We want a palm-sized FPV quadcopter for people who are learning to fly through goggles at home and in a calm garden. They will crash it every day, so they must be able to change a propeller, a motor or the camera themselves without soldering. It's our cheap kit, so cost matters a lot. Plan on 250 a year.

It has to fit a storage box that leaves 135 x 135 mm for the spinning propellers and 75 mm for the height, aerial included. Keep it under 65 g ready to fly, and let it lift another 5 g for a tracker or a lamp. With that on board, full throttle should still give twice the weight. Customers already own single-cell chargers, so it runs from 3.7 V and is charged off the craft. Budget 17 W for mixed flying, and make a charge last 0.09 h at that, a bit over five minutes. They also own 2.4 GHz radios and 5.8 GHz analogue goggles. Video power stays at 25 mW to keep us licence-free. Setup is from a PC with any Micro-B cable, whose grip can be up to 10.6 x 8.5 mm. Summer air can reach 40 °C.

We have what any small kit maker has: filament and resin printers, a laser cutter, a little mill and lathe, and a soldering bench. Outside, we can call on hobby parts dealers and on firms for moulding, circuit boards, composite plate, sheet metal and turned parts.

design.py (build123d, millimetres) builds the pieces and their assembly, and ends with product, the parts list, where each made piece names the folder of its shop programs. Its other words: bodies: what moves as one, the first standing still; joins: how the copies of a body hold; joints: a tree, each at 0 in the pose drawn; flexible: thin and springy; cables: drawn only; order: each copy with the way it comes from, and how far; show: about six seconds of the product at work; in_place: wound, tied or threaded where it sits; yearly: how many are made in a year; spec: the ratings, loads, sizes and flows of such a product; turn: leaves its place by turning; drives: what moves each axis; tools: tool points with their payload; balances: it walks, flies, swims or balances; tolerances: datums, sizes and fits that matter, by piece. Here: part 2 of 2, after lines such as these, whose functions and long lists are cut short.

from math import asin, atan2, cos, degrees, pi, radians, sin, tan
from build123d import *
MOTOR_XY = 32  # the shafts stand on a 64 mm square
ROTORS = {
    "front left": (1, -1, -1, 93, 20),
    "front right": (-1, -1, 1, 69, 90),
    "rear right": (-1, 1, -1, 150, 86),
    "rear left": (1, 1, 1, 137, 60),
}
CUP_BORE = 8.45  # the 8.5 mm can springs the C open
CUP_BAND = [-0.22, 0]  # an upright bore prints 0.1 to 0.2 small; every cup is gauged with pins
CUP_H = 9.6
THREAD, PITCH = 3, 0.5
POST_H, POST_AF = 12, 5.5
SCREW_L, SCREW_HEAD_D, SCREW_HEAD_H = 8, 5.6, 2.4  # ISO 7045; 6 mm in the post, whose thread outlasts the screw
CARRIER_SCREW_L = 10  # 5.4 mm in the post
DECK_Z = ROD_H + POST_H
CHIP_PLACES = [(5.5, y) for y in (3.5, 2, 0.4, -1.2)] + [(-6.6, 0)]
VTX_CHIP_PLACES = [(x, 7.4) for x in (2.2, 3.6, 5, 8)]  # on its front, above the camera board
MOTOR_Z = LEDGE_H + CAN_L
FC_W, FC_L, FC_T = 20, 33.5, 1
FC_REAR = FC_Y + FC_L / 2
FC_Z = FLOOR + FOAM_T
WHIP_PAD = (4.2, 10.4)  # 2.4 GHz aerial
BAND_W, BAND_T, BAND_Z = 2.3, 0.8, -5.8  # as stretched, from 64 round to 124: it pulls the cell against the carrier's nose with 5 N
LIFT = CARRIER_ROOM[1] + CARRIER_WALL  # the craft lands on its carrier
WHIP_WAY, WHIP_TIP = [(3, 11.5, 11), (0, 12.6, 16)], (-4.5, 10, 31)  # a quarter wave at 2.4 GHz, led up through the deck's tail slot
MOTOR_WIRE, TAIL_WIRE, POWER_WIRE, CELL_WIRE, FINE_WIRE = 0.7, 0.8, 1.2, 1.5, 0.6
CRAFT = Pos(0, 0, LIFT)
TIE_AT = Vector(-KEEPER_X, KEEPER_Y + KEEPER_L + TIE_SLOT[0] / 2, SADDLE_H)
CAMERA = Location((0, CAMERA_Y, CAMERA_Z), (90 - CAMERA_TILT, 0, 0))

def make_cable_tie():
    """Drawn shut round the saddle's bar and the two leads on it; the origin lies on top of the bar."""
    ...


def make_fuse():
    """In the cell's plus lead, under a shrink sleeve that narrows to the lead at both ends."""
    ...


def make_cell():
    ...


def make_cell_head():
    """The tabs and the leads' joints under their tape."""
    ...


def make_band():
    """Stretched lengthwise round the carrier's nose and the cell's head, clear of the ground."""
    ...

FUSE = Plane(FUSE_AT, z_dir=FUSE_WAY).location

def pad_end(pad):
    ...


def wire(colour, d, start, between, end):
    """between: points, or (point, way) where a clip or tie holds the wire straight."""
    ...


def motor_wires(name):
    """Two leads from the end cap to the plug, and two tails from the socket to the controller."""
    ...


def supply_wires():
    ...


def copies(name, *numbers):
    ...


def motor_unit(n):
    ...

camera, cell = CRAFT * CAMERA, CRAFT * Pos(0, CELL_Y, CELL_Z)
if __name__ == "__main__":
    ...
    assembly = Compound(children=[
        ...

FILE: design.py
        CRAFT * FUSE * make_fuse(),  # Fuse-1
        cell * make_cell(),  # Cell-1
        cell * make_cell_head(),  # Cell head-1
        CRAFT * Pos(0, 0, BAND_Z) * make_band(),  # Band-1
        CRAFT * Pos(TIE_AT) * make_cable_tie(),  # Cable tie-1
    ])

MOTOR = "brushed quadcopter motor 8520, coreless, 1 mm shaft, 3.7 V 2.2 A, 52000 rpm"  # two of each hand, told by their leads' colours
# sold tuned and tested; it regulates its own supply, stores its channel and shows it on lamps
CAMERA_UNIT = "all-in-one FPV camera FX797T, 600 TVL, 120 degree lens, with 5.8 GHz 25 mW 40-channel transmitter and cloverleaf aerial, 3.3 to 5.5 V, 1 W"
PROPELLER = "micro quadcopter propeller 57 x 20 mm, 2 blades, clear polypropylene, for a 1 mm shaft"
MOTOR_PAIR = "in-line connector pair, 2 poles, 1.25 mm pitch, 2.5 A on 26 AWG"
POWER_PAIR = "in-line connector pair, 2 poles, 2.0 mm pitch, 2 A, side-entry plug"
CELL_PAIR = "in-line connector pair BT3.0, 2 poles, 15 A, 30 A peak"
# a flight pack has no cut-out, which would drop the craft: the controller watches its voltage and current
CELL = "lithium polymer flight pack 802040, 1 cell, 3.7 V, 500 mAh, 30 C, 60 C burst, two leads"
PROPELLERS = {"front left": "Propeller CW-1", "front right": "Propeller CCW-1", "rear right": "Propeller CW-2", "rear left": "Propeller CCW-2"}
NUMBERED = list(enumerate(ROTORS, 1))
CAPACITORS = copies("Camera capacitor", *range(1, len(CHIP_PLACES + VTX_CHIP_PLACES) + 1))
CAMERA_PARTS = ["Camera board-1", "Image sensor-1", "Lens holder-1", "Lens barrel-1", "Lens glass-1", *CAPACITORS, *copies("Header", 1, 2), *copies("Header pin", *range(1, 7)),
                "Video transmitter-1", "Channel button-1", "Aerial land-1", "Solder bead-1", "Aerial stem-1", "Shield collar-1", "Core cap-1", *copies("Aerial lobe", 1, 2, 3)]

product = {
    "name": "FPV quadcopter",
    "yearly": 250,  # a small kit maker with a few printers
    "pieces": {
        "Frame": {"folder": "frame", "material": "PETG", "finish": "#e4e0e0 plastic"},
        "Camera deck": {"folder": "camera_deck", "material": "PETG", "finish": "#e4e0e0 plastic"},
        "Cell carrier": {"folder": "cell_carrier", "material": "PETG", "finish": "#e4e0e0 plastic"},
        "Flight controller": {"folder": "flight_controller", "material": "FR4", "finish": "#10264a plastic"},
        "Controller cover": {"folder": "controller_cover", "material": "PET", "finish": "black plastic"},
        "Foam strip": {"folder": "foam_strip", "material": "foam", "finish": "dark grey foam"},
        "Propeller CW": {"bought": f"{PROPELLER}, clockwise", "material": "PP", "finish": "clear", "grams": 0.23},
        "Propeller CCW": {"bought": f"{PROPELLER}, anticlockwise", "material": "PP", "finish": "clear", "grams": 0.23},
        "Motor can": {"bought": MOTOR, "material": "steel, nickel plated", "finish": "nickel", "grams": 1.9},
        "Motor bush": {"bought": MOTOR, "material": "sintered bronze", "finish": "bronze", "grams": 0.03},
        "Motor magnet": {"bought": MOTOR, "material": "neodymium magnet", "finish": "dark grey steel", "grams": 2.4},
        "Motor end cap": {"bought": MOTOR, "material": "PA6", "finish": "black plastic", "grams": 0.08},
        "Motor brush": {"bought": MOTOR, "material": "silver alloy wire", "finish": "silver", "grams": 0.001},
        "Motor shaft": {"bought": MOTOR, "material": "hardened stainless steel", "finish": "steel", "grams": 0.15},
        "Motor coil": {"bought": MOTOR, "material": "enamelled copper", "finish": "copper", "grams": 0.65},
        "Motor commutator": {"bought": MOTOR, "material": "silver alloy on plastic", "finish": "brass", "grams": 0.05},
        "Camera board": {"bought": CAMERA_UNIT, "material": "FR4", "finish": "#161c28 plastic", "grams": 0.5},
        "Image sensor": {"bought": CAMERA_UNIT, "material": "silicon", "finish": "dark grey plastic", "grams": 0.04},
        "Camera capacitor": {"bought": CAMERA_UNIT, "material": "ceramic", "finish": "#8a7f6c plastic", "grams": 0.005},
        "Lens holder": {"bought": CAMERA_UNIT, "material": "PC", "finish": "black plastic", "grams": 0.15},
        "Lens barrel": {"bought": CAMERA_UNIT, "material": "PC", "finish": "black plastic", "grams": 0.8},
        "Lens glass": {"bought": CAMERA_UNIT, "material": "glass", "finish": "#3a3c6e glass", "grams": 0.1},
        "Header": {"bought": CAMERA_UNIT, "material": "PA6", "finish": "black plastic", "grams": 0.02},
        "Header pin": {"bought": CAMERA_UNIT, "material": "tinned brass", "finish": "tin", "grams": 0.007},
        "Channel button": {"bought": CAMERA_UNIT, "material": "PA6", "finish": "grey plastic", "grams": 0.05},
        "Video transmitter": {"bought": CAMERA_UNIT, "material": "FR4", "finish": "black plastic", "grams": 1.2},
        "Aerial land": {"bought": CAMERA_UNIT, "material": "gilt copper", "finish": "gold", "grams": 0.005},
        "Solder bead": {"bought": CAMERA_UNIT, "material": "tin solder", "finish": "tin", "grams": 0.004},
        "Aerial stem": {"bought": CAMERA_UNIT, "material": "tinned copper", "finish": "tin", "grams": 0.1},
        "Shield collar": {"bought": CAMERA_UNIT, "material": "tinned brass", "finish": "tin", "grams": 0.04},
        "Core cap": {"bought": CAMERA_UNIT, "material": "tinned brass", "finish": "tin", "grams": 0.05},
        "Aerial lobe": {"bought": CAMERA_UNIT, "material": "gilt brass", "finish": "gold", "grams": 0.14},
        "Motor socket": {"bought": MOTOR_PAIR, "material": "PA6", "finish": "white plastic", "grams": 0.09},
        "Motor plug": {"bought": MOTOR_PAIR, "material": "PA6", "finish": "white plastic", "grams": 0.06},
        "Power socket": {"bought": POWER_PAIR, "material": "PA6", "finish": "white plastic", "grams": 0.18},
        "Power plug": {"bought": POWER_PAIR, "material": "PA6", "finish": "white plastic", "grams": 0.12},
        "Cell socket": {"bought": CELL_PAIR, "material": "PA6", "finish": "white plastic", "grams": 0.5},
        "Cell plug": {"bought": CELL_PAIR, "material": "PA6", "finish": "white plastic", "grams": 0.4},
        "Fuse": {"bought": "axial ceramic fuse 3.6 x 10 mm, 15 A, slow, with shrink sleeve", "material": "ceramic", "finish": "black plastic", "grams": 0.4},
        "Cell": {"bought": CELL, "material": "foil pouch, lithium polymer", "finish": "silver foil", "grams": 12.5},
        "Cell head": {"bought": CELL, "material": "nickel tabs under polyimide tape", "finish": "yellow tape", "grams": 0.8},
        "Band": {"bought": "rubber band size 27, 32 x 3.2 x 1.1 mm", "material": "rubber NR", "finish": "#c9a66b rubber", "grams": 0.21},
        "Cable tie": {"bought": "cable tie 2.5 x 100, nylon, 80 N", "material": "pa66", "finish": "natural white nylon", "grams": 0.13, "flexible": True},
        "Post": {"bought": "hexagon standoff M3 x 12, female-female, 5.5 across flats, nylon", "material": "PA6", "finish": "white plastic", "grams": 0.27,
                 "threads": [{"male": False, "d": THREAD, "pitch": PITCH, "from": [0, 0, end], "to": [0, 0, POST_H / 2]} for end in (0, POST_H)]},
        "Screw": {"bought": "nylon pan head screw M3 x 8, cross recess", "material": "PA6", "finish": "white plastic", "grams": 0.12,
                  "threads": [{"male": True, "d": THREAD, "pitch": PITCH, "from": [0, 0, 0], "to": [0, 0, -SCREW_L]}]},
        "Carrier screw": {"bought": "nylon pan head screw M3 x 10, cross recess", "material": "PA6", "finish": "white plastic", "grams": 0.14,
                          "threads": [{"male": True, "d": THREAD, "pitch": PITCH, "from": [0, 0, 0], "to": [0, 0, -CARRIER_SCREW_L]}]},
    },
    "bodies": {
        "frame": ["Frame-1"],
        **{f"{name} rotor": [PROPELLERS[name], f"Motor shaft-{n}", f"Motor coil-{n}", f"Motor commutator-{n}"] for n, name in NUMBERED},
    },
    "joins": [
        *[[f"Motor can-{n}", "Frame-1", "press"] for n, _ in NUMBERED],
        *[[PROPELLERS[name], f"Motor shaft-{n}", "press"] for n, name in NUMBERED],
        *[[strip, other, "glue"] for strip in copies("Foam strip", 1, 2) for other in ("Frame-1", "Flight controller-1")],
        ["Controller cover-1", "Flight controller-1", "glue"],
        ["Camera board-1", "Camera deck-1", "glue"],  # hot melt, which peels off for a change
        # within the camera unit, as it is sold
        *[[part, "Camera board-1", "solder"] for part in ("Image sensor-1", *CAPACITORS[:len(CHIP_PLACES)])],
        ["Lens holder-1", "Camera board-1", "glue"],
        ["Lens barrel-1", "Lens holder-1", "glue"],  # screwed in to focus, then locked with glue
        ["Lens glass-1", "Lens barrel-1", "glue"],
        *[[pin, board, "solder"] for pin in copies("Header pin", *range(1, 7)) for board in ("Camera board-1", "Video transmitter-1")],
        *[[part, "Video transmitter-1", "solder"] for part in ("Channel button-1", "Aerial stem-1", "Solder bead-1", *CAPACITORS[len(CHIP_PLACES):])],
        ["Aerial land-1", "Video transmitter-1", "glue"],  # the laminate's own foil
        *[[part, hub, "solder"] for part in ("Aerial stem-1", *copies("Aerial lobe", 1, 2, 3)) for hub in ("Shield collar-1", "Core cap-1")],
        # the cell and its leads
        ["Cell head-1", "Cell-1", "glue"],  # welded to the cell's tabs and taped down
        *[["Band-1", part, "tie"] for part in ("Cell carrier-1", "Cell head-1")],
        ["Cable tie-1", "Frame-1", "tie"],
    ],
    "joints": [{"name": name, "type": "hinge", "on": "frame", "moves": f"{name} rotor", "at": [sx * MOTOR_XY, sy * MOTOR_XY, LIFT + MOTOR_Z], "axis": [0, 0, 1]}
               for name, (sx, sy, *_) in ROTORS.items()],
    # direct drive: 0.66 mN m per A gives 1.3 mN m at 2.2 A and 4 at stall; 52000 rpm without load; at 3.7 V the propeller takes 1.3 mN m at 34000, for 34 g of thrust
    "drives": [{"joint": name, "by": [f"Motor can-{n}", f"Motor shaft-{n}"], "rated": 0.0013, "peak": 0.004, "speed": 34000 * 6} for n, name in NUMBERED],
    "tools": [{"on": "Camera deck-1", "at": [0, 0, LIFT + DECK_Z], "payload_kg": 0.005}],
    "balances": True,
    "tolerances": {"Frame": {"features": [{"at": [sx * MOTOR_XY, sy * MOTOR_XY, CUP_H / 2], "d": CUP_BORE, "size": CUP_BAND} for sx, sy, *_ in ROTORS.values()]}},
    # VBAT: the cell, 3.0 to 4.2 V, 15 A steady and 30 A in a burst, as its plug; 9.2 A at full throttle, 18 A if all motors start at once, through 22 AWG leads to J1 of the controller, the plus lead by way of fuse F1, 15 A slow.
    # +5V: step-up U4, 0.5 A from any cell voltage, for the camera unit (0.2 A, through filter L5 and C22, J6 and its own plug pair) and regulator U5.
    # +3V3: U5, 0.1 A, for processor U1, gyro and accelerometer U2, receiver U3 with its wire aerial on J8, and current amplifiers U6 to U9.
    # Motors: 2.2 A each from VBAT, switched low by Q1 to Q4 (5 A, 20 A pulsed) with 2 A flywheel diodes; tails from J2 to J5, a plug pair, then the motor's leads.
    # Current limit: U1 reads each motor's shunt, R20 to R23, through U6 to U9 at 0.4 V an ampere; it allows the 6 A of a start for 0.1 s (20 K at a plug's contact), then holds 2.5 A, and disarms after 0.5 s at that limit.
    # The controller's USB socket carries data only, past TVS array U10: the cell is unplugged and charged off the craft.
    # Stop: on the radio's arming switch or a lost signal the firmware turns Q1 to Q4 off, and in reset their gates are pulled low; the cell's plug is the hard disconnect.
    "cables": [
        *[lead for name in ROTORS for lead in motor_wires(name)],
        *supply_wires(),
        wire("grey", FINE_WIRE, pad_end(WHIP_PAD), WHIP_WAY, (Vector(WHIP_TIP), Vector(WHIP_WAY[-1]) - Vector(WHIP_TIP))),
    ],
    "order": [
        {"put": ["Frame-1"]},
        {"put": copies("Foam strip", 1, 2), "from": [0, 0, 1], "travel": 15},
        # the rear edge goes under the keepers first, then the front is swung down over the lugs
        {"put": ["Flight controller-1"], "turn": {"at": [0, FC_REAR, LIFT + FC_Z + FC_T], "axis": [1, 0, 0], "angle": -10}, "path": [[0, -2, 1], [0, 0, 15]]},
        {"put": ["Cable tie-1"], "in_place": "tied"},
        {"put": ["Controller cover-1"], "from": [0, 0, 1], "travel": 15},
        *[{"put": motor_unit(n), "from": [0, 0, 1], "travel": 15} for n, _ in NUMBERED],
        *[{"put": [f"Motor socket-{n}", f"Motor plug-{n}"], "from": [0, 0, 1], "travel": 30} for n, _ in NUMBERED],
        {"put": copies("Post", 1, 2), "from": [0, 0, 1], "travel": 30},
        {"put": ["Cell carrier-1"], "from": [0, 0, -1], "travel": 15},
        {"put": copies("Carrier screw", 1, 2), "from": [0, 0, -1], "travel": 15},
        {"put": ["Camera deck-1"], "from": [0, 0, 1], "travel": 20},
        {"put": copies("Screw", 1, 2), "from": [0, 0, 1], "travel": 20},
        {"put": CAMERA_PARTS, "from": list(Plane(CAMERA).y_dir), "travel": 25},
        {"put": ["Power socket-1", "Power plug-1"], "from": [0, 1, 0], "travel": 40},
        *[{"put": [PROPELLERS[name]], "path": [[0, 0, 8], [30 * sx, 30 * sy, 0]]} for name, (sx, sy, *_) in ROTORS.items()],
        {"put": ["Cell-1", "Cell head-1"], "from": [0, 1, 0], "travel": 45},
        {"put": ["Band-1"], "in_place": "wound"},  # laid into the groove in the carrier's nose from below and stretched back over the cell's head
        {"put": ["Fuse-1", "Cell socket-1", "Cell plug-1"], "from": [0, 0, -1], "travel": 15},
    ],
    "show": [{"move": {name: 360 * turns * ROTORS[name][2] for name, turns in zip(ROTORS, counts)}, "seconds": seconds, "steady": True}
             for seconds, counts in ((1, (1, 1, 1, 1)), (2, (6, 6, 6, 6)), (1.5, (9, 9, 11, 11)), (1.5, (14, 12, 16, 14)))],
    "spec": {"grams": 55, "volts": 3.7, "watts": 17, "run_hours": 0.09,
             "loads": [{"on": f"Motor can-{n}", "newtons": 0.35, "way": [0, 0, 1]} for n, _ in NUMBERED]},  # full thrust
}
